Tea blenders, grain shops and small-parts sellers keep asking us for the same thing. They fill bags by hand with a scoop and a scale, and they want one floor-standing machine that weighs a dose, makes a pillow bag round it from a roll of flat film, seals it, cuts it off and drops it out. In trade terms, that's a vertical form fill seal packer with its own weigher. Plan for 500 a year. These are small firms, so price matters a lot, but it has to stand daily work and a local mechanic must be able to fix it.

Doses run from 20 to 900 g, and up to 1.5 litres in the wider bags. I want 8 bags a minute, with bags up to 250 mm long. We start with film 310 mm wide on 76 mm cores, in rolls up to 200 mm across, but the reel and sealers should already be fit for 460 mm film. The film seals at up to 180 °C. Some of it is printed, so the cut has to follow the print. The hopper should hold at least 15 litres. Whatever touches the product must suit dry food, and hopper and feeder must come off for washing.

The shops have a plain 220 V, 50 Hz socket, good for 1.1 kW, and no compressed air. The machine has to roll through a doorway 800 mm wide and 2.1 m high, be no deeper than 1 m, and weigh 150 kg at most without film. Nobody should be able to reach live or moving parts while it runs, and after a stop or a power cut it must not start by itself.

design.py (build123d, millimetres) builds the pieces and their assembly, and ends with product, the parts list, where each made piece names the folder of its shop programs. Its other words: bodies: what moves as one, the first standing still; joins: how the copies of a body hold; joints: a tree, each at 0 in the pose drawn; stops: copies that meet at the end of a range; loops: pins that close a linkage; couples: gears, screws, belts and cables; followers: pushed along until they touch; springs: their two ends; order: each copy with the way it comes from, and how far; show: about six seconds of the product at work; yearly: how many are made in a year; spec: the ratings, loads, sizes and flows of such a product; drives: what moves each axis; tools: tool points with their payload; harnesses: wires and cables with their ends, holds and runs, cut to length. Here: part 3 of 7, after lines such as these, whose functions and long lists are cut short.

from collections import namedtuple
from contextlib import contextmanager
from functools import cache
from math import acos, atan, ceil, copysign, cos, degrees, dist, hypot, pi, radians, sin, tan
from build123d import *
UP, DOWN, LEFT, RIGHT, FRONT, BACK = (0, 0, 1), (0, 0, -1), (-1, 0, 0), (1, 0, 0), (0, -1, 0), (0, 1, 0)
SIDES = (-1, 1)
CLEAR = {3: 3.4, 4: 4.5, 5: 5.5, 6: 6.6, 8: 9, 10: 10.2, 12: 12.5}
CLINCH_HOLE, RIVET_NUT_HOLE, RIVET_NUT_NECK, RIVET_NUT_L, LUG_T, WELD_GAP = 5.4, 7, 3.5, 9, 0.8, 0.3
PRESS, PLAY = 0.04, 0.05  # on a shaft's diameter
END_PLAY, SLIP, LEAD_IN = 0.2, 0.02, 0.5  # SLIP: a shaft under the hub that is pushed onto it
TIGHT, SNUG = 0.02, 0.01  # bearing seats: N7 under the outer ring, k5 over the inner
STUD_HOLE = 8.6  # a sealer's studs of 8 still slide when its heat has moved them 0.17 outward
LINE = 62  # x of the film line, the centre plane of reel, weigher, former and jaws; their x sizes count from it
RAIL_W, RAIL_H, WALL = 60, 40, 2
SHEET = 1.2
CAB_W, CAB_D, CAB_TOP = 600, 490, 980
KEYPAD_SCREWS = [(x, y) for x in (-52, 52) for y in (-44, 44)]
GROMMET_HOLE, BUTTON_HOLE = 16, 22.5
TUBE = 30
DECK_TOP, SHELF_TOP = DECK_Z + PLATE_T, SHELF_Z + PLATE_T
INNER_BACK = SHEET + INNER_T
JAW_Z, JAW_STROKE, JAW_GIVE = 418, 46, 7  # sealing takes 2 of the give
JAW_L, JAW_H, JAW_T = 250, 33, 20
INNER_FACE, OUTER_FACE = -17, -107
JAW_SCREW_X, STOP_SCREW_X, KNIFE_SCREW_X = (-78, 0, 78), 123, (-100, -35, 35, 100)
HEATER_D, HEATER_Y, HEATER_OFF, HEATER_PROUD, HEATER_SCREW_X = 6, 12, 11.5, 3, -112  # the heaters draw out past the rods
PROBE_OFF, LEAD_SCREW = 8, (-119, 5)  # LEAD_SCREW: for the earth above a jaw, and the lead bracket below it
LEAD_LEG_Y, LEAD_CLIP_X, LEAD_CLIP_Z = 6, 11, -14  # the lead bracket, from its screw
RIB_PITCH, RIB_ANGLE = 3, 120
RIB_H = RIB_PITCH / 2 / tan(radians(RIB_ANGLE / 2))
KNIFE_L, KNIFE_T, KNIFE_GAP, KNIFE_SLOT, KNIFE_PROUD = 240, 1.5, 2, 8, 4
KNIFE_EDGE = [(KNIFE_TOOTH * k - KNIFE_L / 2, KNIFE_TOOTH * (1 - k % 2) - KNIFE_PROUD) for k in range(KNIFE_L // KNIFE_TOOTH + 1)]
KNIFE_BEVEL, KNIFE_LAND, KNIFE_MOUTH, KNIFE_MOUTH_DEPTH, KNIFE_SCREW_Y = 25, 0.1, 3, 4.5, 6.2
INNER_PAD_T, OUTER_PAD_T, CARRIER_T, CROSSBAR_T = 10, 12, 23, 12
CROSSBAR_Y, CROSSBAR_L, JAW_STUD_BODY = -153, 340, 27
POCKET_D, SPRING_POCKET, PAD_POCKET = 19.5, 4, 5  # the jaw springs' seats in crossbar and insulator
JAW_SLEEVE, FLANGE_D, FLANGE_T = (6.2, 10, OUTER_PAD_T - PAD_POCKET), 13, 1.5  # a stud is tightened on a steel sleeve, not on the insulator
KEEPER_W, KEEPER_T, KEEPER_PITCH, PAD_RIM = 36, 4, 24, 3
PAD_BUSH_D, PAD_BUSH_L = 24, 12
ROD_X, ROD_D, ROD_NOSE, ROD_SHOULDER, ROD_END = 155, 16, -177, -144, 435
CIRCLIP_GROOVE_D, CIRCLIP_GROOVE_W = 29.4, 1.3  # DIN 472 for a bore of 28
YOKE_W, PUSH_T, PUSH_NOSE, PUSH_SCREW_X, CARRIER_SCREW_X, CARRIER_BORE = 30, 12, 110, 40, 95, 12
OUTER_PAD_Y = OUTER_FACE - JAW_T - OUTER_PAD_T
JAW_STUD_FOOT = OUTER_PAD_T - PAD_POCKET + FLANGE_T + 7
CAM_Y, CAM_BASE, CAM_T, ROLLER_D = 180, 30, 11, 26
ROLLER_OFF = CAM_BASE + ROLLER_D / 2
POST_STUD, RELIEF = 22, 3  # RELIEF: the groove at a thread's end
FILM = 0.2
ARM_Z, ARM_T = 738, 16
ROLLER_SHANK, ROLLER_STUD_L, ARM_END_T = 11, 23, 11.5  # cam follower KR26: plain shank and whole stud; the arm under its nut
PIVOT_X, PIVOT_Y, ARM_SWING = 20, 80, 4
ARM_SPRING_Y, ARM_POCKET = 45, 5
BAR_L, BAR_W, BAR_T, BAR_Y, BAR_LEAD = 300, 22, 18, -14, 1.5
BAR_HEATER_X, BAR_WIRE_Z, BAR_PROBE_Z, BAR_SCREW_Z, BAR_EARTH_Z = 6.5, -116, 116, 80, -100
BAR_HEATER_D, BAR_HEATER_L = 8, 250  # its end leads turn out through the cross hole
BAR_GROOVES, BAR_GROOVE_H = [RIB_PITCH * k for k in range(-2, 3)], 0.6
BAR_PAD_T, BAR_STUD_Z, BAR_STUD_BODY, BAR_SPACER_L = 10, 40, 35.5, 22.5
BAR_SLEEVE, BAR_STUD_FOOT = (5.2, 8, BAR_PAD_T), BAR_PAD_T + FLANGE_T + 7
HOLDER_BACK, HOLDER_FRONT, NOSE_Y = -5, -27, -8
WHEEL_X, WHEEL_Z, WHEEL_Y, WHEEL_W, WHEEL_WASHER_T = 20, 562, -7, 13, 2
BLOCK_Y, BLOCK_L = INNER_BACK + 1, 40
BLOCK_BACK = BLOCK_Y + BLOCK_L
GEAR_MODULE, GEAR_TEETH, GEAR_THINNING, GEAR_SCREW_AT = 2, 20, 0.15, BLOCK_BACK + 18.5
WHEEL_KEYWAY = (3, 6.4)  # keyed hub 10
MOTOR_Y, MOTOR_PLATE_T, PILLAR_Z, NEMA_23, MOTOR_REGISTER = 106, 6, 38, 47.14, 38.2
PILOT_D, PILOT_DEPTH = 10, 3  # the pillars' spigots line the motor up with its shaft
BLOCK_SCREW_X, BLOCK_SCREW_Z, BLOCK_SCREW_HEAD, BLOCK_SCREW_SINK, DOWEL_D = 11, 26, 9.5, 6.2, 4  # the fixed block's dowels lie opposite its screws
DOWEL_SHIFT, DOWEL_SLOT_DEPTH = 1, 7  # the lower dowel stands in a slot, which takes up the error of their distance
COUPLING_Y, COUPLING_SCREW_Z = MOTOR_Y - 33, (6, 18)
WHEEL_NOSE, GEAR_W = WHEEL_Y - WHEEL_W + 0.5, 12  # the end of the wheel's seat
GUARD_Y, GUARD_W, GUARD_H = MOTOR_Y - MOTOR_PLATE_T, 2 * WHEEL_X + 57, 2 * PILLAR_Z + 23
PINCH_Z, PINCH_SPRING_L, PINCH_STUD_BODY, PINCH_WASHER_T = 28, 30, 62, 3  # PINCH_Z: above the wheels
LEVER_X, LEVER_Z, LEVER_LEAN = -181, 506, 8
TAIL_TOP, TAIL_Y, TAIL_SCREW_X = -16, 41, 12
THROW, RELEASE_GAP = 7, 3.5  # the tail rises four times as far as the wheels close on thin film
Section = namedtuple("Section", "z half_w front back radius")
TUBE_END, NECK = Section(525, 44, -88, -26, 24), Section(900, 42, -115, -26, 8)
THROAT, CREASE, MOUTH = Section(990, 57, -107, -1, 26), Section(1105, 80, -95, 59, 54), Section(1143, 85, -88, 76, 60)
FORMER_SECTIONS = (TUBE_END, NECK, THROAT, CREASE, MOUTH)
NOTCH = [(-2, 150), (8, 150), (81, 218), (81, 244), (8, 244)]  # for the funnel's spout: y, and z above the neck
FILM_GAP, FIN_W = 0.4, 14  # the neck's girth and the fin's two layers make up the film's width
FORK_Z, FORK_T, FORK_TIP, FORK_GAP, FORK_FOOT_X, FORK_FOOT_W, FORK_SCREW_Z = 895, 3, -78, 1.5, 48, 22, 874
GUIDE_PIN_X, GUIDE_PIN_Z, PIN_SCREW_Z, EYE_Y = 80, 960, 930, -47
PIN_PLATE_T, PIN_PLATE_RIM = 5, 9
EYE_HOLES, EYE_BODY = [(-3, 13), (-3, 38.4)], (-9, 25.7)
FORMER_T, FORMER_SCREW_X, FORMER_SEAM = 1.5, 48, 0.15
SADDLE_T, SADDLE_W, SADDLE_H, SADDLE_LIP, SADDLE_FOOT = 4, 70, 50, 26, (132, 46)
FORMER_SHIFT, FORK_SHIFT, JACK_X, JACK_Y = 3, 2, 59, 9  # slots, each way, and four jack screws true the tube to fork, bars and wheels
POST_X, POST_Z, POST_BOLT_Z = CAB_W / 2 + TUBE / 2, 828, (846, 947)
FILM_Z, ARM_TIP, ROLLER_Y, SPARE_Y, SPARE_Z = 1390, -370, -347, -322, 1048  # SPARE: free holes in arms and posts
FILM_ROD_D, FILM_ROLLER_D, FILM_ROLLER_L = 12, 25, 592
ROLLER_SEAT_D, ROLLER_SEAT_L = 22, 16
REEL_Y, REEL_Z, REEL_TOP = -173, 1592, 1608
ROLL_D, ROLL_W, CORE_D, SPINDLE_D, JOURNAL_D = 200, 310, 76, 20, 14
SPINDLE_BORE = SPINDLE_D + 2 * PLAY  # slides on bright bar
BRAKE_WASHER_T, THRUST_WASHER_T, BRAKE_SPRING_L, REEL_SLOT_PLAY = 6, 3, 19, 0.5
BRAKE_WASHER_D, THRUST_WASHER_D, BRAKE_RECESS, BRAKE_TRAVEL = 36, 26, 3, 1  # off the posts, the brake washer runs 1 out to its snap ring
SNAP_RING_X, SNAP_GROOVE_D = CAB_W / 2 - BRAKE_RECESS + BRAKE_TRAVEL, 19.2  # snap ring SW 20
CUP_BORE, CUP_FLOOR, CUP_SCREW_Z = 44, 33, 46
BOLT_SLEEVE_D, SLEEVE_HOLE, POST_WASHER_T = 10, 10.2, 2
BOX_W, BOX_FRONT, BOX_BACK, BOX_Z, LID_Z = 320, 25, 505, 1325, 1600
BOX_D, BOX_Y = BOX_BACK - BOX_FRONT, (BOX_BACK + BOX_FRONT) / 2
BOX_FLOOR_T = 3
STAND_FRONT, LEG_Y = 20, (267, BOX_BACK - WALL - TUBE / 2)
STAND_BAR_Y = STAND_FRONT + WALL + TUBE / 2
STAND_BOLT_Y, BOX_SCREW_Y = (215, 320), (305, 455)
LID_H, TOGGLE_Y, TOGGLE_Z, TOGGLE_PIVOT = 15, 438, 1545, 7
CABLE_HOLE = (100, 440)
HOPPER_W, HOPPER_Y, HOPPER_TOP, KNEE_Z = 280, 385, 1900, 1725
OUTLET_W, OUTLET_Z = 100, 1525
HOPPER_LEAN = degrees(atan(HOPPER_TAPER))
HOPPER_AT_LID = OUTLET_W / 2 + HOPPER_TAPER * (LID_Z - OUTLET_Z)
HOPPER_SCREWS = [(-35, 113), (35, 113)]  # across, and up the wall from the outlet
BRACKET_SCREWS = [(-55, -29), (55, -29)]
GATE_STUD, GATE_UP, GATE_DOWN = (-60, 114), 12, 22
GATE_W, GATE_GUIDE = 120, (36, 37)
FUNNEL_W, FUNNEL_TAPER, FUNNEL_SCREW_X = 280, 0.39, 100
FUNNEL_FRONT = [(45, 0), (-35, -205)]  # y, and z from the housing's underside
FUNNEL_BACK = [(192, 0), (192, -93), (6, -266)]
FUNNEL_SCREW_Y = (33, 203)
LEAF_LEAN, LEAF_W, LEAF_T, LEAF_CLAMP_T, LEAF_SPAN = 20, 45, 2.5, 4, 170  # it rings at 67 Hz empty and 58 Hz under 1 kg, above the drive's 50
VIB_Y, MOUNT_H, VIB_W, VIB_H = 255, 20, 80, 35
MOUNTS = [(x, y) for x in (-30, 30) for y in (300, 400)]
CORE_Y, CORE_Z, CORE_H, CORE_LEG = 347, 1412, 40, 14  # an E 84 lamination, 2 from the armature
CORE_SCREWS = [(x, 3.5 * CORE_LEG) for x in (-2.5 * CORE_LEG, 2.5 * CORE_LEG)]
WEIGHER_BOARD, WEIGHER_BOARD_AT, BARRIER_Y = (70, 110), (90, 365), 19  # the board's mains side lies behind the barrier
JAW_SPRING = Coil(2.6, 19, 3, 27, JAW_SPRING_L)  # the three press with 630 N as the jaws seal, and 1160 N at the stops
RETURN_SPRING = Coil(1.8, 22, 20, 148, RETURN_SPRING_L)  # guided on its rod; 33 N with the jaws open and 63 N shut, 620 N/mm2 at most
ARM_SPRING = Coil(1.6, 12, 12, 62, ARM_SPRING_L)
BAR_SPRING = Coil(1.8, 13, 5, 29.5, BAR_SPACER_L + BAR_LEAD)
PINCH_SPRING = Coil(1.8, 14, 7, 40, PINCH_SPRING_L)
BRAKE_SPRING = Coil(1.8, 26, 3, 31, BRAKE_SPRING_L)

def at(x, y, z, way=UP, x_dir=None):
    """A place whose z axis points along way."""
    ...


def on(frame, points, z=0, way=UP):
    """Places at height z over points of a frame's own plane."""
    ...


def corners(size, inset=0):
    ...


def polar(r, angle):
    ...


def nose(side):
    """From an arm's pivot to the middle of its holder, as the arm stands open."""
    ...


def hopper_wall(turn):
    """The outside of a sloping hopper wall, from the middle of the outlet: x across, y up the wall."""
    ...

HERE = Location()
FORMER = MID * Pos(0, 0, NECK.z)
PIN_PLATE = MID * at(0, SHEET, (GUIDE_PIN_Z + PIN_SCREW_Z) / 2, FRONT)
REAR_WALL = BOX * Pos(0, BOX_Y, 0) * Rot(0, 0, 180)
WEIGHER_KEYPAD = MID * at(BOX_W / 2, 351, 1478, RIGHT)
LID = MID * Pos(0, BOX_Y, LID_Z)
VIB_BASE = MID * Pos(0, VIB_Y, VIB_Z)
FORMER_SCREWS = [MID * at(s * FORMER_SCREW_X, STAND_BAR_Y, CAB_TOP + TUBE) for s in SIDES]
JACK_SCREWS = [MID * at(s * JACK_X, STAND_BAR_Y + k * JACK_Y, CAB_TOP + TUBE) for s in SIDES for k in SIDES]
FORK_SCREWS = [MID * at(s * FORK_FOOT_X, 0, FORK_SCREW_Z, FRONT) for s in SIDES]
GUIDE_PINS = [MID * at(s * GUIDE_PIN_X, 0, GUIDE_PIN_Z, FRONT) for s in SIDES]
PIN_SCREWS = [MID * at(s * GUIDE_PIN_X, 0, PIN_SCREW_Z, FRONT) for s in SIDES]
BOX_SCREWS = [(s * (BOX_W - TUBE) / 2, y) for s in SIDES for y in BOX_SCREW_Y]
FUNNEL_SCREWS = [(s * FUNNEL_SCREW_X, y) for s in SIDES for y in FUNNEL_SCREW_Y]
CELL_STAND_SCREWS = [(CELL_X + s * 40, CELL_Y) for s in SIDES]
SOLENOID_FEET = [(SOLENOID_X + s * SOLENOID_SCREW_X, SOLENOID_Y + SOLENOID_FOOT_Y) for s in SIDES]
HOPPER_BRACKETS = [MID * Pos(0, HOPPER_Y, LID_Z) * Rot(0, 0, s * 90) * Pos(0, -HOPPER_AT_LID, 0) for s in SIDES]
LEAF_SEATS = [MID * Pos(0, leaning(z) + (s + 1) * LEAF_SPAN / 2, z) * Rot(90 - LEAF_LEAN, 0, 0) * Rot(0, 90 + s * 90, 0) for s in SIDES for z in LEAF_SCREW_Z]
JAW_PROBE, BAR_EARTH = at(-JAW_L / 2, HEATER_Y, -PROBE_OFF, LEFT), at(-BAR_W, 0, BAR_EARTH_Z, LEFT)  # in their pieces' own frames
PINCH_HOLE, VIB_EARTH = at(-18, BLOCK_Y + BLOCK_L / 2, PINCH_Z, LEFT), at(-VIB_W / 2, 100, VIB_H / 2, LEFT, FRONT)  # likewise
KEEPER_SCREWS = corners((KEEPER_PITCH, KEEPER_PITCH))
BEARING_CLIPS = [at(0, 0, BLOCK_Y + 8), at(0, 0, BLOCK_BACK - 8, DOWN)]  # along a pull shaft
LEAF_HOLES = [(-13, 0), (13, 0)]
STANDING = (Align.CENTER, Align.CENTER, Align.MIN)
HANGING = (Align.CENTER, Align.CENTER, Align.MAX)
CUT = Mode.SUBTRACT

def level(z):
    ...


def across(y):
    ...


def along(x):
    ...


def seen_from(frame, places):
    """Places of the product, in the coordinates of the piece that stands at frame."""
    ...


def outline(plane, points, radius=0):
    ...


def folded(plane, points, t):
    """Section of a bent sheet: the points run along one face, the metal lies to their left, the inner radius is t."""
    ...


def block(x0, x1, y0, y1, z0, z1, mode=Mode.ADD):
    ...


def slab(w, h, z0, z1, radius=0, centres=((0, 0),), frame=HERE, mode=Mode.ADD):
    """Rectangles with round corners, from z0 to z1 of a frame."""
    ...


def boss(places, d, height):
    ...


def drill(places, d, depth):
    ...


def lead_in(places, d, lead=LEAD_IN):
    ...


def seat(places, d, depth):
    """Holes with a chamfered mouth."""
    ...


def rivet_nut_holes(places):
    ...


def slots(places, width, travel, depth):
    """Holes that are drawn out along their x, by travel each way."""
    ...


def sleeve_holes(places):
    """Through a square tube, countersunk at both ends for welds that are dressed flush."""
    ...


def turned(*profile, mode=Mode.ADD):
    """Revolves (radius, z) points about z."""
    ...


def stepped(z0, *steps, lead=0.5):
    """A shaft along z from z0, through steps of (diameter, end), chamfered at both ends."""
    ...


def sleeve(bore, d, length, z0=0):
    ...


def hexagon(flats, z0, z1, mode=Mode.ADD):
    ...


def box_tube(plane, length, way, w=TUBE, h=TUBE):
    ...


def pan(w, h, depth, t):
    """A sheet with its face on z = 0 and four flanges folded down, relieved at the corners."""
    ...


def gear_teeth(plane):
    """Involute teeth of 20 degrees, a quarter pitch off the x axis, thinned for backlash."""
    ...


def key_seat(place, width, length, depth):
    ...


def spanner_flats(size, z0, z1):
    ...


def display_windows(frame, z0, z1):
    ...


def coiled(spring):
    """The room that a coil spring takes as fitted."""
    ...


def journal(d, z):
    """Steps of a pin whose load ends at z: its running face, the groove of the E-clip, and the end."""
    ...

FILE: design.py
def make_cross_jaw():
    """Its face is on y = 0. The ribs of two jaws mesh when one is turned over."""
    ribs = [(RIB_H / 2 * (-1) ** k, RIB_PITCH / 2 * k) for k in range(JAW_H // RIB_PITCH + 1)]
    section = [(JAW_T, -JAW_H / 2), (JAW_T, JAW_H / 2), *ribs[::-1], *[(-y, -z) for y, z in ribs]]
    with BuildPart() as part:
        extrude(outline(Plane.YZ, section), JAW_L / 2, both=True)
        for width, depth in ((KNIFE_GAP, KNIFE_SLOT), (KNIFE_MOUTH, KNIFE_MOUTH_DEPTH)):  # the knife's seat, and room for its teeth
            block(-JAW_L / 2, JAW_L / 2, -RIB_H, depth, -width / 2, width / 2, CUT)
        drill([at(-JAW_L / 2, HEATER_Y, HEATER_OFF, LEFT)], HEATER_D, JAW_L)
        drill([JAW_PROBE], 6, 11)  # thermocouple or cut-out
        drill([at(x, JAW_T, 0, BACK) for x in (*JAW_SCREW_X, -CARRIER_SCREW_X, CARRIER_SCREW_X)], 6, 10.5)
        drill([at(x, KNIFE_SCREW_Y, -JAW_H / 2, DOWN) for x in KNIFE_SCREW_X], 4, JAW_H / 2)
        drill([at(HEATER_SCREW_X, -RIB_H, HEATER_OFF, FRONT)], 4, HEATER_Y)  # beside the widest bag
        drill([at(*LEAD_SCREW, s * JAW_H / 2, (0, 0, s)) for s in SIDES], 4, 9)
    return part.part


def make_knife():  # every flank is bevelled, down to the gullets
    rise = KNIFE_T - KNIFE_LAND
    slope = Vector(0, rise / tan(radians(KNIFE_BEVEL)) / cos(radians(45)), rise)
    with BuildPart() as part:
        extrude(outline(Plane.XY, KNIFE_EDGE + [(s * KNIFE_L / 2, KNIFE_SLOT) for s in (1, -1)]), KNIFE_T, dir=UP)
        extrude(outline(level(KNIFE_LAND), KNIFE_EDGE + [(s * KNIFE_L / 2, -2 * KNIFE_SLOT) for s in (1, -1)]), slope.length, dir=slope.normalized(), mode=CUT)
    return part.part


def make_lead_bracket():
    """Hangs under either jaw's end, and carries the clip that takes the pull of its leads"""
    with BuildPart() as part:
        extrude(folded(Plane.YZ, [(LEAD_LEG_Y + SHEET, LEAD_CLIP_Z), (LEAD_LEG_Y + SHEET, 0), (-4, 0)], SHEET), 6, both=True)
        slab(2 * LEAD_CLIP_X + 14, 14, 0, SHEET, 2, frame=at(0, LEAD_LEG_Y, LEAD_CLIP_Z, BACK))
        drill([HERE], CLEAR[4], SHEET)
        drill([at(s * LEAD_CLIP_X, LEAD_LEG_Y, LEAD_CLIP_Z, FRONT) for s in SIDES], CLINCH_HOLE, SHEET)
    return part.part


def make_jaw_heater():
    with BuildPart() as part:
        stepped(HEATER_PROUD - JAW_L, (HEATER_D, HEATER_PROUD))
    return part.part


def make_thermocouple():
    with BuildPart() as part:
        Cylinder(3, 6, align=HANGING)
        hexagon(8, 0, 4)
    return part.part


def make_thermal_cut_out():
    with BuildPart() as part:
        Cylinder(3, 6, align=HANGING)
        hexagon(10, 0, 8)
    return part.part


def make_inner_insulator():
    with BuildPart() as part:
        slab(JAW_L - 30, JAW_H, 0, INNER_PAD_T)
        drill([at(s * CARRIER_SCREW_X, 0, INNER_PAD_T) for s in SIDES], 7.5, INNER_PAD_T)
    return part.part


def make_outer_insulator():
    ends = [at(s * ROD_X, 0, OUTER_PAD_T) for s in SIDES]
    with BuildPart() as part:
        slab(2 * ROD_X + KEEPER_W, 46, -PAD_RIM, OUTER_PAD_T, 2)
        slab(JAW_L + 14, JAW_H + 0.4, -PAD_RIM, 0, 5.5, mode=CUT)
        with Locations(*[(x, 0, OUTER_PAD_T) for x in JAW_SCREW_X]):
            CounterBoreHole(JAW_SLEEVE[1] / 2 + 0.1, POCKET_D / 2, PAD_POCKET)
        slots(ends, PAD_BUSH_D + 0.1, 0.5, PAD_BUSH_L + END_PLAY)  # it grows past its bushes when hot
        drill(ends, ROD_D + 2, OUTER_PAD_T + PAD_RIM)
        drill([hole for end in ends for hole in on(end, KEEPER_SCREWS)], 4, OUTER_PAD_T + PAD_RIM)
    return part.part


def make_bush_keeper():  # the rod's thin nut passes its hole
    with BuildPart() as part:
        slab(KEEPER_W, KEEPER_W, 0, KEEPER_T, 2)
        Hole(PAD_BUSH_D / 2 - 1)
        with Locations(*on(HERE, KEEPER_SCREWS, KEEPER_T)):
            CounterSinkHole(CLEAR[4] / 2, 4.48, counter_sink_angle=90)
    return part.part


def flanged_sleeve(bore, d, length):
    """Hangs under z = 0, on which a stud's shoulder bears."""
    sleeve(bore, FLANGE_D, FLANGE_T, -FLANGE_T)
    sleeve(bore, d, length, -FLANGE_T - length)


def make_jaw_sleeve():
    with BuildPart() as part:
        flanged_sleeve(*JAW_SLEEVE)
    return part.part


def make_jaw_stop():
    with BuildPart() as part:
        sleeve(5, 14, OUTER_PAD_Y - CROSSBAR_Y - JAW_GIVE)
    return part.part


def make_crossbar():
    with BuildPart() as part:
        slab(CROSSBAR_L, 26, 0, CROSSBAR_T)
        drill([at(s * ROD_X, 0, CROSSBAR_T) for s in SIDES], 12.2, CROSSBAR_T)
        drill([at(s * STOP_SCREW_X, 0, CROSSBAR_T) for s in SIDES], CLEAR[5], CROSSBAR_T)
        with Locations(*[at(x, 0, 0, DOWN) for x in JAW_SCREW_X]):
            CounterBoreHole(STUD_HOLE / 2, POCKET_D / 2, SPRING_POCKET)
    return part.part


def make_jaw_stud():
    with BuildPart() as part:
        stepped(-JAW_STUD_FOOT, (6, 0), (8, JAW_STUD_BODY), (6, JAW_STUD_BODY + 12), lead=0.7)
        spanner_flats(7, 5, 12)
    return part.part


def make_jaw_spring():
    return coiled(JAW_SPRING)


def make_return_spring():
    return coiled(RETURN_SPRING)


# ---------------------------------------------------------------- Fin sealer

def make_seal_arm():
    """The left arm about its pivot; the right one is the same piece turned over."""
    def on_nose(x, y):
        return tuple((nose(-1) * Pos(x, y)).position)[:2]

    tip = [on_nose(ARM_T / 2, NOSE_Y), on_nose(-ARM_T / 2, NOSE_Y)]
    x, y = PIVOT_X - ROLLER_OFF, CAM_Y - PIVOT_Y
    with BuildPart() as part:
        with BuildSketch() as plan:
            Polygon((x - 12, y + 12), (-20, -5), on_nose(-ARM_T / 2, 36), *tip[::-1], on_nose(ARM_T / 2, 20), (-2, -48), (-2, -22), (16, -12), (16, 10), (x + 11, y + 12), align=None)
            fillet(plan.vertices().sort_by(Axis.Y)[2:], 6)
        extrude(amount=ARM_T / 2, both=True)
        Hole(7)
        lead_in([at(0, 0, s * ARM_T / 2, (0, 0, s)) for s in SIDES], 14)
        block(x - 20, x + 20, y - 14, y + 20, ARM_END_T - ARM_T / 2, ARM_T / 2, CUT)  # the roller's nut clears the other cam
        drill([at(x, y, ARM_T / 2)], 10, ARM_T)  # H7 for the shank of a KR26
        drill([at(-2, ARM_SPRING_Y - PIVOT_Y, 0, RIGHT)], 12.5, ARM_POCKET)
        drill([nose(-1) * at(0, NOSE_Y, 0, FRONT)], 8, 22)
    return part.part


def make_arm_post():
    with BuildPart() as part:
        stepped(-POST_STUD, (10, -RELIEF), (8, 0), (24, ARM_Z - ARM_T / 2 - SHELF_TOP), *journal(12, ARM_Z + ARM_T / 2 - SHELF_TOP), lead=1)
        spanner_flats(21, 3, 11)
    return part.part


def make_arm_spring():
    return coiled(ARM_SPRING)


def make_bar_holder():
    with BuildPart() as part:
        block(-ARM_T / 2, ARM_T / 2, HOLDER_FRONT, HOLDER_BACK, -50, 50)
        block(-ARM_T / 2, ARM_T / 2, NOSE_Y, HOLDER_BACK, -ARM_T / 2 - PLAY, ARM_T / 2 + PLAY, CUT)
        drill([at(0, HOLDER_FRONT, 0, FRONT)], CLEAR[8], 22)
        drill([at(ARM_T / 2, BAR_Y, s * BAR_STUD_Z, RIGHT) for s in SIDES], STUD_HOLE, ARM_T)
    return part.part


def make_seal_bar():
    """Its ribbed face is on x = 0 and its back toward -x; the right bar is the same piece turned round."""
    with BuildPart() as part:
        block(-BAR_W, 0, -BAR_T / 2, BAR_T / 2, -BAR_L / 2, BAR_L / 2)
        for y in BAR_GROOVES:
            extrude(outline(Plane.XY, [(0, y - BAR_GROOVE_H), (0, y + BAR_GROOVE_H), (-BAR_GROOVE_H, y)]), BAR_L / 2, both=True, mode=CUT)
        drill([at(-BAR_HEATER_X, 0, BAR_L / 2)], BAR_HEATER_D, BAR_L)
        drill([at(-BAR_W, 0, s * BAR_STUD_Z, LEFT) for s in SIDES], 5, 9.6)
        drill([at(-BAR_W, 0, BAR_PROBE_Z, LEFT)], 6, 9.6)  # thermocouple or cut-out
        drill([BAR_EARTH], 4, 9)
        drill([at(-BAR_W, 0, BAR_WIRE_Z, LEFT)], 12, BAR_W - BAR_HEATER_X)
        drill([at(-BAR_W, 0, BAR_SCREW_Z, LEFT)], 4, BAR_W - BAR_HEATER_X)
    return part.part


def make_bar_heater():
    with BuildPart() as part:
        stepped(BAR_L / 2 - BAR_HEATER_L, (BAR_HEATER_D, BAR_L / 2))
    return part.part


def make_bar_insulator():
    with BuildPart() as part:
        block(-BAR_PAD_T, 0, -15, BAR_T / 2, -52, 52)
        drill([at(0, 0, s * BAR_STUD_Z, RIGHT) for s in SIDES], BAR_SLEEVE[1] + 0.2, BAR_PAD_T)
        drill([at(0, 0, 0, RIGHT)], 4, BAR_PAD_T)  # for the lead's clip
    return part.part


def make_bar_sleeve():
    with BuildPart() as part:
        flanged_sleeve(*BAR_SLEEVE)
    return part.part


def make_bar_stud():
    with BuildPart() as part:
        stepped(-BAR_STUD_FOOT, (5, 0), (8, BAR_STUD_BODY), (6, BAR_STUD_BODY + 15), lead=0.7)
        spanner_flats(7, 3, 10)
    return part.part


def make_bar_spring():
    return coiled(BAR_SPRING)


def make_bar_spacer():
    with BuildPart() as part:
        sleeve(8.2, 13, BAR_SPACER_L)
    return part.part


# ---------------------------------------------------------------- Film pull: shafts and wheels lie along their own z, which is the product's y

def make_pull_wheel():  # the rim is knurled
    with BuildPart() as part:
        stepped(WHEEL_Y - WHEEL_W, (2 * WHEEL_X - FILM, WHEEL_Y))
        seat([at(0, 0, WHEEL_Y)], 10, WHEEL_W)
        slab(*WHEEL_KEYWAY[::-1], WHEEL_Y - WHEEL_W, WHEEL_Y, 0, [(WHEEL_KEYWAY[1] / 2, 0)], mode=CUT)
    return part.part


def pull_shaft(end):
    """An M5 end for the wheel's nut, its keyed seat, and the seats of two 6001."""
    stepped(WHEEL_NOSE - 9.5, (5, WHEEL_NOSE), (10 - SLIP, WHEEL_Y), (16, BLOCK_Y), (12 + SNUG, BLOCK_BACK), (12 - SLIP, end))
    key_seat(at(5, 0, (WHEEL_NOSE + WHEEL_Y) / 2, RIGHT, UP), 3, 10, 1.8)
    block(5, 6, -6, 6, GEAR_SCREW_AT - 4, GEAR_SCREW_AT + 4, CUT)  # flat for the gear's set screw


def make_drive_shaft():
    with BuildPart() as part:
        pull_shaft(MOTOR_Y - 22)
        block(5.5, 6, -6, 6, COUPLING_Y + 2, MOTOR_Y, CUT)  # flat for the coupling
    return part.part


def make_idler_shaft():
    with BuildPart() as part:
        pull_shaft(BLOCK_BACK + 24)
    return part.part


def make_pull_gear():
    with BuildPart() as part:
        stepped(BLOCK_BACK, (16, BLOCK_BACK + 1.5), (26, BLOCK_BACK + 23.5))
        extrude(gear_teeth(level(BLOCK_BACK + 1.5)), GEAR_W, dir=UP)
        seat([at(0, 0, BLOCK_BACK, DOWN)], 12, 24)
        drill([at(13, 0, GEAR_SCREW_AT, RIGHT)], 5, 9)
    return part.part


def bearing_bores(z, front):
    """One bore along y for two 6001, with the groove of a circlip behind each."""
    seat([at(0, BLOCK_BACK, z, BACK), at(0, front, z, FRONT)], 28 - TIGHT, BLOCK_BACK - front)
    drill([at(0, 0, z, BACK) * place for place in lifted(BEARING_CLIPS, CIRCLIP_GROOVE_W)], CIRCLIP_GROOVE_D, CIRCLIP_GROOVE_W)


def make_fixed_block():
    pillars = [at(0, BLOCK_BACK, s * PILLAR_Z, BACK) for s in SIDES]
    with BuildPart() as part:
        block(-18, 18, INNER_BACK, BLOCK_BACK, -PILLAR_Z - 8, PILLAR_Z + 8)
        bearing_bores(0, INNER_BACK)
        drill(pillars, PILOT_D, PILOT_DEPTH)
        drill(pillars, 5, 16)
        with Locations(*[at(BLOCK_SCREW_X, BLOCK_BACK, s * BLOCK_SCREW_Z, BACK) for s in SIDES]):
            CounterBoreHole(CLEAR[5] / 2, BLOCK_SCREW_HEAD / 2, BLOCK_SCREW_SINK)
        seat([at(-BLOCK_SCREW_X, INNER_BACK, BLOCK_SCREW_Z, FRONT)], DOWEL_D, 9)
        slots([at(-BLOCK_SCREW_X, INNER_BACK, -BLOCK_SCREW_Z, FRONT, UP)], DOWEL_D, DOWEL_SHIFT, DOWEL_SLOT_DEPTH)
        chamfer(part.edges(Select.LAST).group_by(Axis.Y)[0], LEAD_IN)
        drill([PINCH_HOLE], 6, 17)
    return part.part


def make_swing_block():  # origin on its pivot
    high = WHEEL_Z - LEVER_Z
    with BuildPart() as part:
        block(-18, 18, BLOCK_Y, BLOCK_BACK, TAIL_TOP, high + PINCH_Z + 10)
        bearing_bores(high, BLOCK_Y)
        seat([at(0, BLOCK_BACK, 0, BACK)], 14, BLOCK_L)
        lead_in([at(0, BLOCK_Y, 0, FRONT)], 14)
        drill([at(-18, BLOCK_Y + BLOCK_L / 2, high + PINCH_Z, LEFT)], 10.5, 36)
        drill([at(s * TAIL_SCREW_X, TAIL_Y, TAIL_TOP, DOWN) for s in SIDES], 5, 14)
    return part.part


def make_swing_pin():
    with BuildPart() as part:
        stepped(SHEET, (10 + PRESS, INNER_BACK), (20, BLOCK_Y), *journal(12, BLOCK_BACK))
    return part.part


def make_swing_tail():
    with BuildPart() as part:
        block(LEVER_X - LINE + WHEEL_X - 15, 18, -7.5, 7.5, -10, 0)
        drill([at(s * TAIL_SCREW_X, 0, 0) for s in SIDES], CLEAR[5], 10)
    return part.part


def make_pinch_spring():
    return coiled(PINCH_SPRING)


def make_pinch_stud():  # its nut sets the wheels' grip
    with BuildPart() as part:
        stepped(-13, (6, -RELIEF), (4.6, 0), (8, PINCH_STUD_BODY), (6, PINCH_STUD_BODY + 24), lead=0.7)
        spanner_flats(7, 44, 51)
    return part.part


def make_eccentric():
    with BuildPart() as part:
        boss([at(-THROW, 0, 0)], 2 * (THROW - TAIL_TOP - RELEASE_GAP), 14)
        chamfer(part.edges().filter_by(GeomType.CIRCLE), LEAD_IN)
        seat([at(0, 0, 14)], 10, 14)
        drill([at(-TAIL_TOP, 0, 7, RIGHT)], 5, 13)
    return part.part


def make_lever_boss():
    with BuildPart() as part:
        turned((5.05, -20), (8, -20), (8, 0), (16, 0), (16, 2), (11.5, 10), (5.05, 10))
    return part.part


def make_lever_handle():
    """The blade lies along x."""
    with BuildPart() as part:
        stepped(-50, (10 - SLIP, 10), (21, 46), lead=1.5)
        extrude(outline(level(38), [(0, -10), (90, -5), (90, 5), (0, 10)], 3), 5, dir=UP)
        block(4, 5, -5, 5, -50, -30, CUT)
    return part.part


def make_motor_pillar():
    length, spigot = GUARD_Y - SHEET - BLOCK_BACK, PILOT_DEPTH - 0.5
    with BuildPart() as part:
        stepped(-spigot, (PILOT_D - PLAY, 0), (14, length), (PILOT_D - PLAY, length + SHEET + spigot))
        Hole(CLEAR[6] / 2)
    return part.part


def make_gear_guard():
    """A pan round gears and coupling, clamped under the motor plate; a key reaches the coupling through its side"""
    motor = Pos(WHEEL_X, 0, 0)
    with BuildPart() as part:
        pan(GUARD_W, GUARD_H, GUARD_Y - BLOCK_BACK - 2.3, SHEET)
        drill([motor], 27, SHEET)
        drill(on(motor, [(0, s * PILLAR_Z) for s in SIDES]), PILOT_D + 0.3, SHEET)
        drill([at(GUARD_W / 2, 0, BLOCK_BACK + 9 - GUARD_Y, RIGHT)], 7, SHEET)  # for greasing the gears
        drill([at(GUARD_W / 2, 0, COUPLING_Y + z - GUARD_Y, RIGHT) for z in COUPLING_SCREW_Z], 6, SHEET)
    return part.part


def make_motor_plate():  # NEMA 23 mount
    with BuildPart() as part:
        slab(60, 2 * PILLAR_Z + 18, -MOTOR_PLATE_T, 0, 5)
        seat([HERE], MOTOR_REGISTER, MOTOR_PLATE_T)
        drill(on(HERE, corners((NEMA_23, NEMA_23))), 4, MOTOR_PLATE_T)
        with Locations(*[at(0, s * PILLAR_Z, -MOTOR_PLATE_T, DOWN) for s in SIDES]):
            CounterBoreHole(CLEAR[5] / 2, PILOT_D / 2, PILOT_DEPTH)
    return part.part


def make_stepper_case():
    with BuildPart() as part:
        slab(57, 57, 0, 56, 4)
        slab(20, 20, 5, 56, 4, corners((57, 57)), mode=CUT)
        with Locations((0, 0, 11)), PolarLocations(28.5, 4):  # the stator lies back between the end bells
            Box(1, 57, 32, align=STANDING, mode=CUT)
        Cylinder(19.05, 1.6, align=HANGING)
        drill(on(HERE, corners((NEMA_23, NEMA_23)), 5), 5, 5)
        drill([at(0, 0, -1.6, DOWN)], 8.1, 21.6)
    return part.part


def make_coupling():
    with BuildPart() as part:
        sleeve(12, 25, 12)
        sleeve(8, 25, 13, 12)
        drill([at(12.5, 0, z, RIGHT) for z in COUPLING_SCREW_Z], 4, 12)
    return part.part


def make_stepper_shaft():
    with BuildPart() as part:
        stepped(0, (8, 41))
        block(3.5, 4, -4, 4, 0, 15, CUT)
    return part.part


# ---------------------------------------------------------------- Former; its pieces have their origin at the neck's height

def former_section(row, grow=0):
    x, y = row.half_w - row.radius, row.front + row.radius
    with BuildSketch(level(row.z - NECK.z), mode=Mode.PRIVATE) as sketch:
        Polygon((-x, y), (x, y), (0, row.back - row.radius), align=None)
        offset(amount=row.radius + grow)
    return sketch.sketch


def former_wall(inside, outside, *more):
    """Tube and collar between two offsets from the former's skin, open at the back for the funnel's spout; more: sections below the tube."""
    for grow, mode in ((outside, Mode.ADD), (inside, CUT)):
        loft([former_section(row, grow) for row in (*more, *FORMER_SECTIONS)], ruled=True, mode=mode)
    extrude(outline(Plane.YZ, NOTCH), 100, both=True, mode=CUT)


@cache
def make_left_former_half():
    with BuildPart() as part:
        former_wall(-FORMER_T, 0)
        split(bisect_by=along(-FORMER_SEAM / 2), keep=Keep.BOTTOM)
    return part.part


def make_right_former_half():
    left = make_left_former_half()
    with BuildPart() as part:
        mirror(left, Plane.YZ)
    return part.part

def make_former_bracket():
    """A channel whose two flanges are saddles for the collar's back"""
    def collar(z):
        share = (NECK.z + z - THROAT.z) / (CREASE.z - THROAT.z)
        return former_section(Section(*(a + (b - a) * share for a, b in zip(THROAT, CREASE))))

    foot, rear = CAB_TOP + TUBE - NECK.z, STAND_BAR_Y + TUBE / 2
    top = foot + SADDLE_H
    with BuildPart() as part:
        extrude(folded(Plane.YZ, [(STAND_BAR_Y, foot), (rear, foot), (rear, top), (rear - SADDLE_LIP, top)], SADDLE_T), SADDLE_W / 2, both=True)
        slab(*SADDLE_FOOT, foot, foot + SADDLE_T, 6, [(0, STAND_FRONT)])
        slab(26, TUBE, foot, foot + SADDLE_T, 4, [(s * (SADDLE_FOOT[0] / 2 - 13), STAND_BAR_Y) for s in SIDES])
        for z in (foot + SADDLE_T, top):
            extrude(collar(z), -SADDLE_T, mode=CUT)
        slots([hole * Rot(0, 0, 90) for hole in seen_from(FORMER, lifted(FORMER_SCREWS, SADDLE_T))], CLEAR[5], FORMER_SHIFT, SADDLE_T)
        drill(seen_from(FORMER, lifted(JACK_SCREWS, SADDLE_T)), 5, SADDLE_T)
    return part.part


def make_forming_fork():
    """Folds the film's edges round the back of the neck and into the fin"""
    z, inner, outer = FORK_Z - NECK.z, FORK_FOOT_X - FORK_FOOT_W / 2, FORK_FOOT_X + FORK_FOOT_W / 2
    half = [(NECK.half_w, FORK_TIP), (outer, -30), (outer, -10), (inner - 3, -10), (inner - 3, -FORK_T)]
    with BuildPart() as part:
        extrude(outline(level(z), half + [(-x, y) for x, y in half[::-1]]), FORK_T)
        extrude(former_section(NECK, FORK_GAP), z, mode=CUT)
        slab(2 * FORK_GAP, 2 * (FIN_W + FORK_GAP), z, 0, 1, [(0, NECK.back)], mode=CUT)
        upright = part.edges().filter_by(Axis.Z)
        fillet([*upright.group_by(Axis.Y)[0], *upright.sort_by_distance((0, NECK.back, z))[:2]], 3)
        for s in SIDES:
            extrude(folded(along(s * FORK_FOOT_X), [(0, FORK_SCREW_Z - NECK.z - 9), (0, z + FORK_T), (-12, z + FORK_T)], FORK_T), FORK_FOOT_W / 2, both=True)
        slots(seen_from(FORMER, lifted(FORK_SCREWS, FORK_T)), CLEAR[5], FORK_SHIFT, FORK_T)
    return part.part


def make_guide_pin():
    with BuildPart() as part:
        stepped(0, (12, 80), lead=1)
        drill([at(0, 0, 0, DOWN)], 6, 16)
    return part.part


def make_pin_plate():  # stiffens the panel behind the guide pins
    with BuildPart() as part:
        slab(2 * (GUIDE_PIN_X + PIN_PLATE_RIM), GUIDE_PIN_Z - PIN_SCREW_Z + 2 * PIN_PLATE_RIM, -PIN_PLATE_T, 0, 4)
        drill(seen_from(PIN_PLATE, GUIDE_PINS), CLEAR[6], SHEET + PIN_PLATE_T)
        drill(seen_from(PIN_PLATE, PIN_SCREWS), 5, SHEET + PIN_PLATE_T)
    return part.part


def make_sensor_clamp():
    with BuildPart() as part:
        block(-10, 14, -10, 44, -12, 0)
        seat([at(0, 0, -12, DOWN)], 12.1, 12)
        drill(on(HERE, EYE_HOLES), 3, 12)
        drill([at(14, 0, -6, RIGHT)], 5, 10)
    return part.part


def make_mark_sensor():
    with BuildPart() as part:
        slab(20, 31, 0, 11, 1.5, [EYE_BODY])
        drill(on(HERE, EYE_HOLES, 11), 3.2, 11)
    return part.part


# ---------------------------------------------------------------- Film frame and reel

def make_film_post():
    with BuildPart() as part:
        box_tube(Plane.XY, FILM_Z + TUBE / 2 - WALL - POST_Z, UP)
        drill([at(TUBE / 2, 0, z - POST_Z, RIGHT) for z in POST_BOLT_Z], 12.2, TUBE)
        drill([at(TUBE / 2, 0, SPARE_Z - POST_Z, RIGHT)], CLEAR[8], TUBE)
        sleeve_holes([at(TUBE / 2, 0, FILM_Z - POST_Z, RIGHT)])
    return part.part


def make_post_sleeve():
    with BuildPart() as part:
        sleeve(CLEAR[8], 12, TUBE)
    return part.part


def make_bolt_sleeve():
    with BuildPart() as part:
        sleeve(7, BOLT_SLEEVE_D, TUBE)
    return part.part


def make_post_shim():
    with BuildPart() as part:
        slab(24, 30, -SHEET, 0, 2)
        Hole(CLEAR[8] / 2)
    return part.part


def make_film_arm():
    with BuildPart() as part:
        box_tube(Plane.XZ, -ARM_TIP - WALL, FRONT)
        sleeve_holes([at(TUBE / 2, ROLLER_Y, 0, RIGHT)])
        drill([at(TUBE / 2, SPARE_Y, 0, RIGHT)], CLEAR[8], TUBE)
    return part.part


def reel_post(d, walls_from):
    """Its origin is on the spindle, which drops into a slot in the walls from x = walls_from on."""
    box_tube(level(FILM_Z + TUBE / 2 - REEL_Z), REEL_TOP - FILM_Z - TUBE / 2, UP)
    width, z = d + REEL_SLOT_PLAY, REEL_SLOT_PLAY / 2 - PLAY
    drill([at(TUBE / 2, 0, z, RIGHT)], width, TUBE)
    block(walls_from, TUBE / 2, -width / 2, width / 2, z, TUBE, CUT)


def make_left_reel_post():
    with BuildPart() as part:
        reel_post(JOURNAL_D, 0)
    return part.part


def make_right_reel_post():
    with BuildPart() as part:
        reel_post(SPINDLE_D, -TUBE / 2)
    return part.part


def make_spindle():
    with BuildPart() as part:
        stepped(-POST_X, (JOURNAL_D, THRUST_WASHER_T - CAB_W / 2), (SPINDLE_D, SNAP_RING_X), (SNAP_GROOVE_D, SNAP_RING_X + CIRCLIP_GROOVE_W),
                (SPINDLE_D, POST_X + TUBE / 2), lead=1)
    return part.part


def make_core_holder():
    """The roll's end lies on z = 0, and the spigot takes a 76 core."""
    bore, spigot = SPINDLE_BORE / 2, CORE_D / 2
    with BuildPart() as part:
        turned((bore, -20), (19, -20), (20, -19), (20, -5), (47, -4), (48, -3), (48, 0), (spigot, 0), (spigot, 12), (spigot - 4, 24), (bore, 24))
        lead_in([at(0, 0, 24), at(0, 0, -20, DOWN)], SPINDLE_BORE)
        drill([at(20, 0, -12, RIGHT)], 6, 12)
    return part.part


def make_core_cup():
    """The right core holder: for film of 460 it slides over the brake, up to the post. It is set before the roll goes on"""
    bore, spigot, end = SPINDLE_BORE / 2, CORE_D / 2, CUP_SCREW_Z + 8
    with BuildPart() as part:
        turned((CUP_BORE / 2, -5), (47, -5), (48, -4), (48, 0), (spigot, 0), (spigot, 24), (spigot - 4, CUP_FLOOR + 5), (20, CUP_FLOOR + 5),
               (20, end - 1), (19, end), (bore, end), (bore, CUP_FLOOR), (CUP_BORE / 2, CUP_FLOOR))
        lead_in([at(0, 0, end)], SPINDLE_BORE)
        lead_in([at(0, 0, -5, DOWN)], CUP_BORE)
        drill([at(20, 0, CUP_SCREW_Z, RIGHT)], 6, 12)
    return part.part


def make_brake_collar():
    with BuildPart() as part:
        stepped(0, (40, 14))
        Hole(SPINDLE_BORE / 2)
        drill([at(20, 0, 7, RIGHT)], 6, 12)
    return part.part


def make_brake_washer():  # its cone leads it in past the post's top
    with BuildPart() as part:
        sleeve(SPINDLE_D + 0.2, BRAKE_WASHER_D, BRAKE_WASHER_T)
        chamfer(part.edges().group_by(Axis.Z)[-1].sort_by(SortBy.LENGTH)[-1], BRAKE_WASHER_T / 2)
        drill([at(0, 0, BRAKE_WASHER_T)], 24, BRAKE_RECESS)
    return part.part


def make_thrust_washer():
    with BuildPart() as part:
        sleeve(JOURNAL_D + 0.2, THRUST_WASHER_D, THRUST_WASHER_T)
        chamfer(part.edges().group_by(Axis.Z)[0].sort_by(SortBy.LENGTH)[-1], THRUST_WASHER_T / 2)
    return part.part


def make_snap_ring():  # SW 20
    with BuildPart() as part:
        sleeve(SNAP_GROOVE_D, 22.7, 1.2)
        block(0, SPINDLE_D, -1.5, 1.5, 0, 1.2, CUT)
    return part.part


def make_brake_spring():
    return coiled(BRAKE_SPRING)


def make_film_rod():
    with BuildPart() as part:
        stepped(-CAB_W / 2, (FILM_ROD_D, CAB_W / 2))
        drill([at(0, 0, s * CAB_W / 2, (0, 0, s)) for s in SIDES], 6, 16)
    return part.part


def make_film_roller():
    with BuildPart() as part:
        sleeve(FILM_ROLLER_D - 2 * WALL, FILM_ROLLER_D, FILM_ROLLER_L, -FILM_ROLLER_L / 2)
        seat([at(0, 0, s * FILM_ROLLER_L / 2, (0, 0, s)) for s in SIDES], ROLLER_SEAT_D, ROLLER_SEAT_L)
    return part.part


def make_roller_bush():
    with BuildPart() as part:
        stepped(1 - ROLLER_SEAT_L, (ROLLER_SEAT_D + 2 * PRESS, 0), (FILM_ROLLER_D, (CAB_W - FILM_ROLLER_L) / 2 - 0.3))
        Hole(FILM_ROD_D / 2 + 0.1)
    return part.part


def make_film_roll():
    with BuildPart() as part:
        sleeve(CORE_D, ROLL_D, ROLL_W, -ROLL_W / 2)
    return part.part


def make_film_web():
    """From the roll past the roller, through its slack loop and over the rear rod; origin at the rods' height."""
    rod_y, r = TUBE / 2, FILM_ROD_D / 2
    leave = Vector(REEL_Y, REEL_Z - FILM_Z) + Vector(polar(ROLL_D / 2 + FILM, 156))
    turn = [Vector(ROLLER_Y, 0) + Vector(polar(FILM_ROLLER_D / 2 + FILM, a)) for a in (156, 178, 200)]
    with BuildPart() as part:
        with BuildSketch(Plane.YZ):
            with BuildLine() as run:
                Line(leave, turn[0])
                ThreePointArc(*turn)
                over = CenterArc((rod_y, 0), r + FILM / 2, 155, -155)
                Spline(turn[2], (-290, -92), (-175, -139), (-60, -95), over @ 0, tangents=[polar(1, 290), over % 0])
                offset(run.wire(), FILM / 2)
            make_face()
        extrude(amount=ROLL_W / 2, both=True)
    return part.part


def make_film_shoulder():
    """The web as it curls from the rear rod onto the collar."""
    def round_collar(s, off):
        """The point s along the collar from the middle of its front, and off its skin."""
        straight = min(abs(s), MOUTH.half_w - MOUTH.radius)
        x, y = polar(MOUTH.radius + off, degrees((abs(s) - straight) / MOUTH.radius) - 90)
        return copysign(straight + x, s), MOUTH.front + MOUTH.radius + y

    shares, wrap = [k / 8 for k in range(-8, 9)], 130
    flat = [[(share * ROLL_W / 2, (TUBE + FILM_ROD_D) / 2 + FILM - t) for share in shares] for t in (0, FILM)]
    curled = [[round_collar(share * wrap, FILM_GAP + t) for share in shares] for t in (0, FILM)]
    with BuildPart() as part:
        for height, (inner, outer) in ((-FILM / 2, flat), (MOUTH.z - FILM_Z, curled)):
            with BuildSketch(level(height)):
                with BuildLine():
                    Spline(*inner)
                    Line(inner[-1], outer[-1])
                    Spline(*outer[::-1])
                    Line(outer[0], inner[0])
                make_face()
        loft(ruled=True)
    return part.part


def make_film_tube():
    """The film round the former, with its fin, and its end drawn flat above the jaws."""
    middle = (INNER_FACE + OUTER_FACE) / 2
    with BuildPart() as part:
        former_wall(FILM_GAP, FILM_GAP + FILM, Section(JAW_Z + JAW_H / 2 + 10, 64, middle - 5, middle + 7, 4))
        extrude(outline(across(NECK.back - 10), [(0, 0), (-72, MOUTH.z - NECK.z), (72, MOUTH.z - NECK.z)]), 100, dir=BACK, mode=CUT)  # its edges meet at the neck
        block(-FILM / 2, FILM / 2, NECK.back + FILM_GAP + FILM / 2, NECK.back + FIN_W, TUBE_END.z + 5 - NECK.z, -8)
    return part.part


# ---------------------------------------------------------------- Stand, weigher housing, hopper and funnel

def make_stand_runner():
    with BuildPart() as part:
        box_tube(across(STAND_FRONT + WALL), BOX_BACK - STAND_FRONT - 2 * WALL, BACK)
        sleeve_holes([at(0, y, TUBE / 2) for y in STAND_BOLT_Y])
    return part.part


def make_stand_bearer():
    with BuildPart() as part:
        box_tube(across(LEG_Y[0] - TUBE / 2), LEG_Y[1] - LEG_Y[0] + TUBE, BACK)
        rivet_nut_holes([at(0, y, TUBE / 2) for y in BOX_SCREW_Y])
    return part.part


def make_stand_tie():
    with BuildPart() as part:
        box_tube(along(TUBE - BOX_W / 2), BOX_W - 2 * TUBE, RIGHT)
    return part.part


def make_stand_front_tie():
    with BuildPart() as part:
        box_tube(along(TUBE - BOX_W / 2), BOX_W - 2 * TUBE, RIGHT)
        rivet_nut_holes([at(s * FORMER_SCREW_X, 0, TUBE / 2) for s in SIDES])
    return part.part


def make_stand_leg():
    with BuildPart() as part:
        box_tube(Plane.XY, BOX_Z - CAB_TOP - 2 * TUBE, UP)
    return part.part


def make_weigher_floor():
    def holes(points, d, frame=HERE):
        drill(on(frame, points, BOX_FLOOR_T), d, BOX_FLOOR_T)

    front, back = FUNNEL_FRONT[0][0], FUNNEL_BACK[0][0]
    with BuildPart() as part:
        slab(BOX_W - 2 * SHEET, BOX_D - 2 * SHEET, 0, BOX_FLOOR_T, 2, [(0, BOX_Y)])
        slab(FUNNEL_W - 60, back - front - 2, 0, BOX_FLOOR_T, 5, [(0, (front + back) / 2)], mode=CUT)
        holes(BOX_SCREWS, CLEAR[5])
        holes(MOUNTS + CELL_STAND_SCREWS, CLEAR[6])
        holes(FUNNEL_SCREWS + SOLENOID_FEET, CLINCH_HOLE)
        holes(corners(WEIGHER_BOARD, 5), 4.2, Pos(*WEIGHER_BOARD_AT))
        holes([CABLE_HOLE], GROMMET_HOLE)
    return part.part


def weigher_walls():
    """An end and a side of the housing, about the housing's middle."""
    plan = [(-BOX_W / 2, BOX_D / 2 - SHEET), (-BOX_W / 2, -BOX_D / 2), (BOX_W / 2, -BOX_D / 2)]
    extrude(folded(Plane.XY, plan, SHEET), LID_Z - SHEET - BOX_Z, dir=UP)


def make_weigher_front_wall():
    with BuildPart() as part:
        weigher_walls()
    return part.part


def make_weigher_rear_wall():
    keypad = REAR_WALL.inverse() * WEIGHER_KEYPAD
    with BuildPart() as part:
        weigher_walls()
        display_windows(keypad, -SHEET, 0)
        drill(on(keypad, KEYPAD_SCREWS), CLEAR[3], SHEET)
    return part.part


def make_rating_plate():
    with BuildPart() as part:
        slab(70, 48, 0, 0.5, 3)
    return part.part


def make_lid():
    with BuildPart() as part:
        pan(BOX_W + 6, BOX_D + 6, LID_H, SHEET)
        slab(174, 174, -SHEET, 0, 1, [(0, HOPPER_Y - BOX_Y)], mode=CUT)
        for bracket in seen_from(LID, HOPPER_BRACKETS):
            drill(on(bracket, BRACKET_SCREWS), CLINCH_HOLE, SHEET)
    return part.part


def make_toggle_base():
    """Toggle latches stand on the wall with y up, and the lever's pivot at y = 0."""
    with BuildPart() as part:
        block(-7, 7, -8, 26, 0, 1.5)
        block(-7, 7, -4, 4, 1.5, 9)
        boss([at(-10, 0, TOGGLE_PIVOT, RIGHT)], 3, 20)
    return part.part


def make_toggle_lever():
    hook = LID_Z - TOGGLE_Z - 7
    with BuildPart() as part:
        extrude(outline(level(11), [(-6, -24), (6, -24), (10, 0), (10, hook + 2), (-10, hook + 2), (-10, 0)]), 1.5, dir=UP)
        for s in SIDES:
            block(s * 7.2, s * 9, -4, 30, 3, 11)
        block(-10, 10, hook, hook + 2, 5, 11)
        block(-6, 6, 28, hook - 2, 11, 12.5, CUT)
        drill([at(10, 0, TOGGLE_PIVOT, RIGHT)], 3.1, 20)
    return part.part


def make_toggle_keeper():
    with BuildPart() as part:
        block(-7, 7, -7, 3, 0, 1.2)
        block(-7, 7, -2, 0, 1.2, 4)
    return part.part


def hopper_sheet(inset):
    """A wall of the hopper at -y of the outlet's middle, its edges set in from the outside of the next walls."""
    run = [(HOPPER_W / 2, HOPPER_TOP - OUTLET_Z), (HOPPER_W / 2, KNEE_Z - OUTLET_Z), (OUTLET_W / 2, 0)]
    extrude(folded(Plane.YZ, [(-y, z) for y, z in run], SHEET), HOPPER_W / 2, both=True)
    edge = [(x - inset, z) for x, z in run]
    extrude(outline(Plane.XZ, edge + [(-x, z) for x, z in edge[::-1]]), HOPPER_W, both=True, mode=Mode.INTERSECT)


def make_hopper_side():
    with BuildPart() as part:
        hopper_sheet(WELD_GAP)
        drill(on(hopper_wall(0), HOPPER_SCREWS), CLEAR[4], SHEET)
    return part.part


def make_hopper_end():
    with BuildPart() as part:
        hopper_sheet(SHEET / cos(radians(HOPPER_LEAN)))
    return part.part


def make_hopper_bracket():
    wall = Pos(0, HOPPER_AT_LID, OUTLET_Z - LID_Z) * hopper_wall(0)
    with BuildPart() as part:
        extrude(folded(Plane.YZ, [(-37, 0), (0, 0), polar(50, 90 + HOPPER_LEAN)], SHEET), 75, both=True)
        drill(on(HERE, BRACKET_SCREWS, SHEET) + on(wall, HOPPER_SCREWS, SHEET), CLEAR[4], SHEET)
    return part.part


def make_flow_gate():
    x, y = GATE_STUD
    half, top = GATE_W / 2, y + GATE_DOWN + 10
    with BuildPart() as part:
        extrude(outline(Plane.XY, [(-half, -10), (half, -10), (half, 66), (x + 9, 66), (x + 9, top), (x - 9, top), (x - 9, 46), (-half, 46)], 2), SHEET, dir=UP)
        with BuildSketch():
            with Locations(GATE_STUD, GATE_GUIDE), Locations((0, (GATE_DOWN - GATE_UP) / 2)):
                SlotOverall(GATE_UP + GATE_DOWN + 5, 5.6, rotation=90)
        extrude(amount=SHEET, mode=CUT)
    return part.part


def funnel_wall(run, screw_y):
    """A flanged wall, trimmed to the taper of the two sides."""
    extrude(folded(Plane.YZ, run, SHEET), FUNNEL_W / 2, both=True)
    low = FUNNEL_W / 2 - 300 * FUNNEL_TAPER
    extrude(outline(Plane.XZ, [(-FUNNEL_W / 2, 0), (-low, -300), (low, -300), (FUNNEL_W / 2, 0)]), 300, both=True, mode=Mode.INTERSECT)
    slab(3, 60, -10, 0, 0, [(s * FUNNEL_W / 2, screw_y) for s in SIDES], mode=CUT)  # the flange's ends are square
    drill([at(s * FUNNEL_SCREW_X, screw_y, 0) for s in SIDES], CLEAR[4], SHEET)


def make_funnel_front():
    with BuildPart() as part:
        funnel_wall(FUNNEL_FRONT[::-1] + [(FUNNEL_SCREW_Y[0] - 7, 0)], FUNNEL_SCREW_Y[0])
    return part.part


def make_funnel_back():
    with BuildPart() as part:
        funnel_wall([(FUNNEL_SCREW_Y[1] + 7, 0)] + FUNNEL_BACK, FUNNEL_SCREW_Y[1])
    return part.part


def make_funnel_side():
    """Flat: x is the product's y, and y runs up the slope to the housing."""
    with BuildPart() as part:
        extrude(outline(Plane.XY, [(y, min(z * hypot(1, FUNNEL_TAPER), -1)) for y, z in FUNNEL_FRONT + FUNNEL_BACK[::-1]]), SHEET / 2, both=True)
    return part.part


# ---------------------------------------------------------------- Vibrator and trough

def leaning_bar(frame, width, height, seats):
    """A bar whose ends lean with the leaf springs and are tapped for their screws."""
    lean = height * tan(radians(LEAF_LEAN))
    extrude(outline(Plane.YZ, [(0, 0), (LEAF_SPAN, 0), (LEAF_SPAN + lean, height), (lean, height)]), width / 2, both=True)
    for end in seen_from(frame, seats):
        drill(on(end, LEAF_HOLES), 5, 14)


def make_vibrator_base():
    with BuildPart() as part:
        leaning_bar(VIB_BASE, VIB_W, VIB_H, LEAF_SEATS[::2])
        drill(on(Pos(0, -VIB_Y), MOUNTS, 0, DOWN), 6, 15)
        drill(on(Pos(0, CORE_Y - VIB_Y), CORE_SCREWS, VIB_H), 4, 17)
        drill([VIB_EARTH], 4, 9)
    return part.part
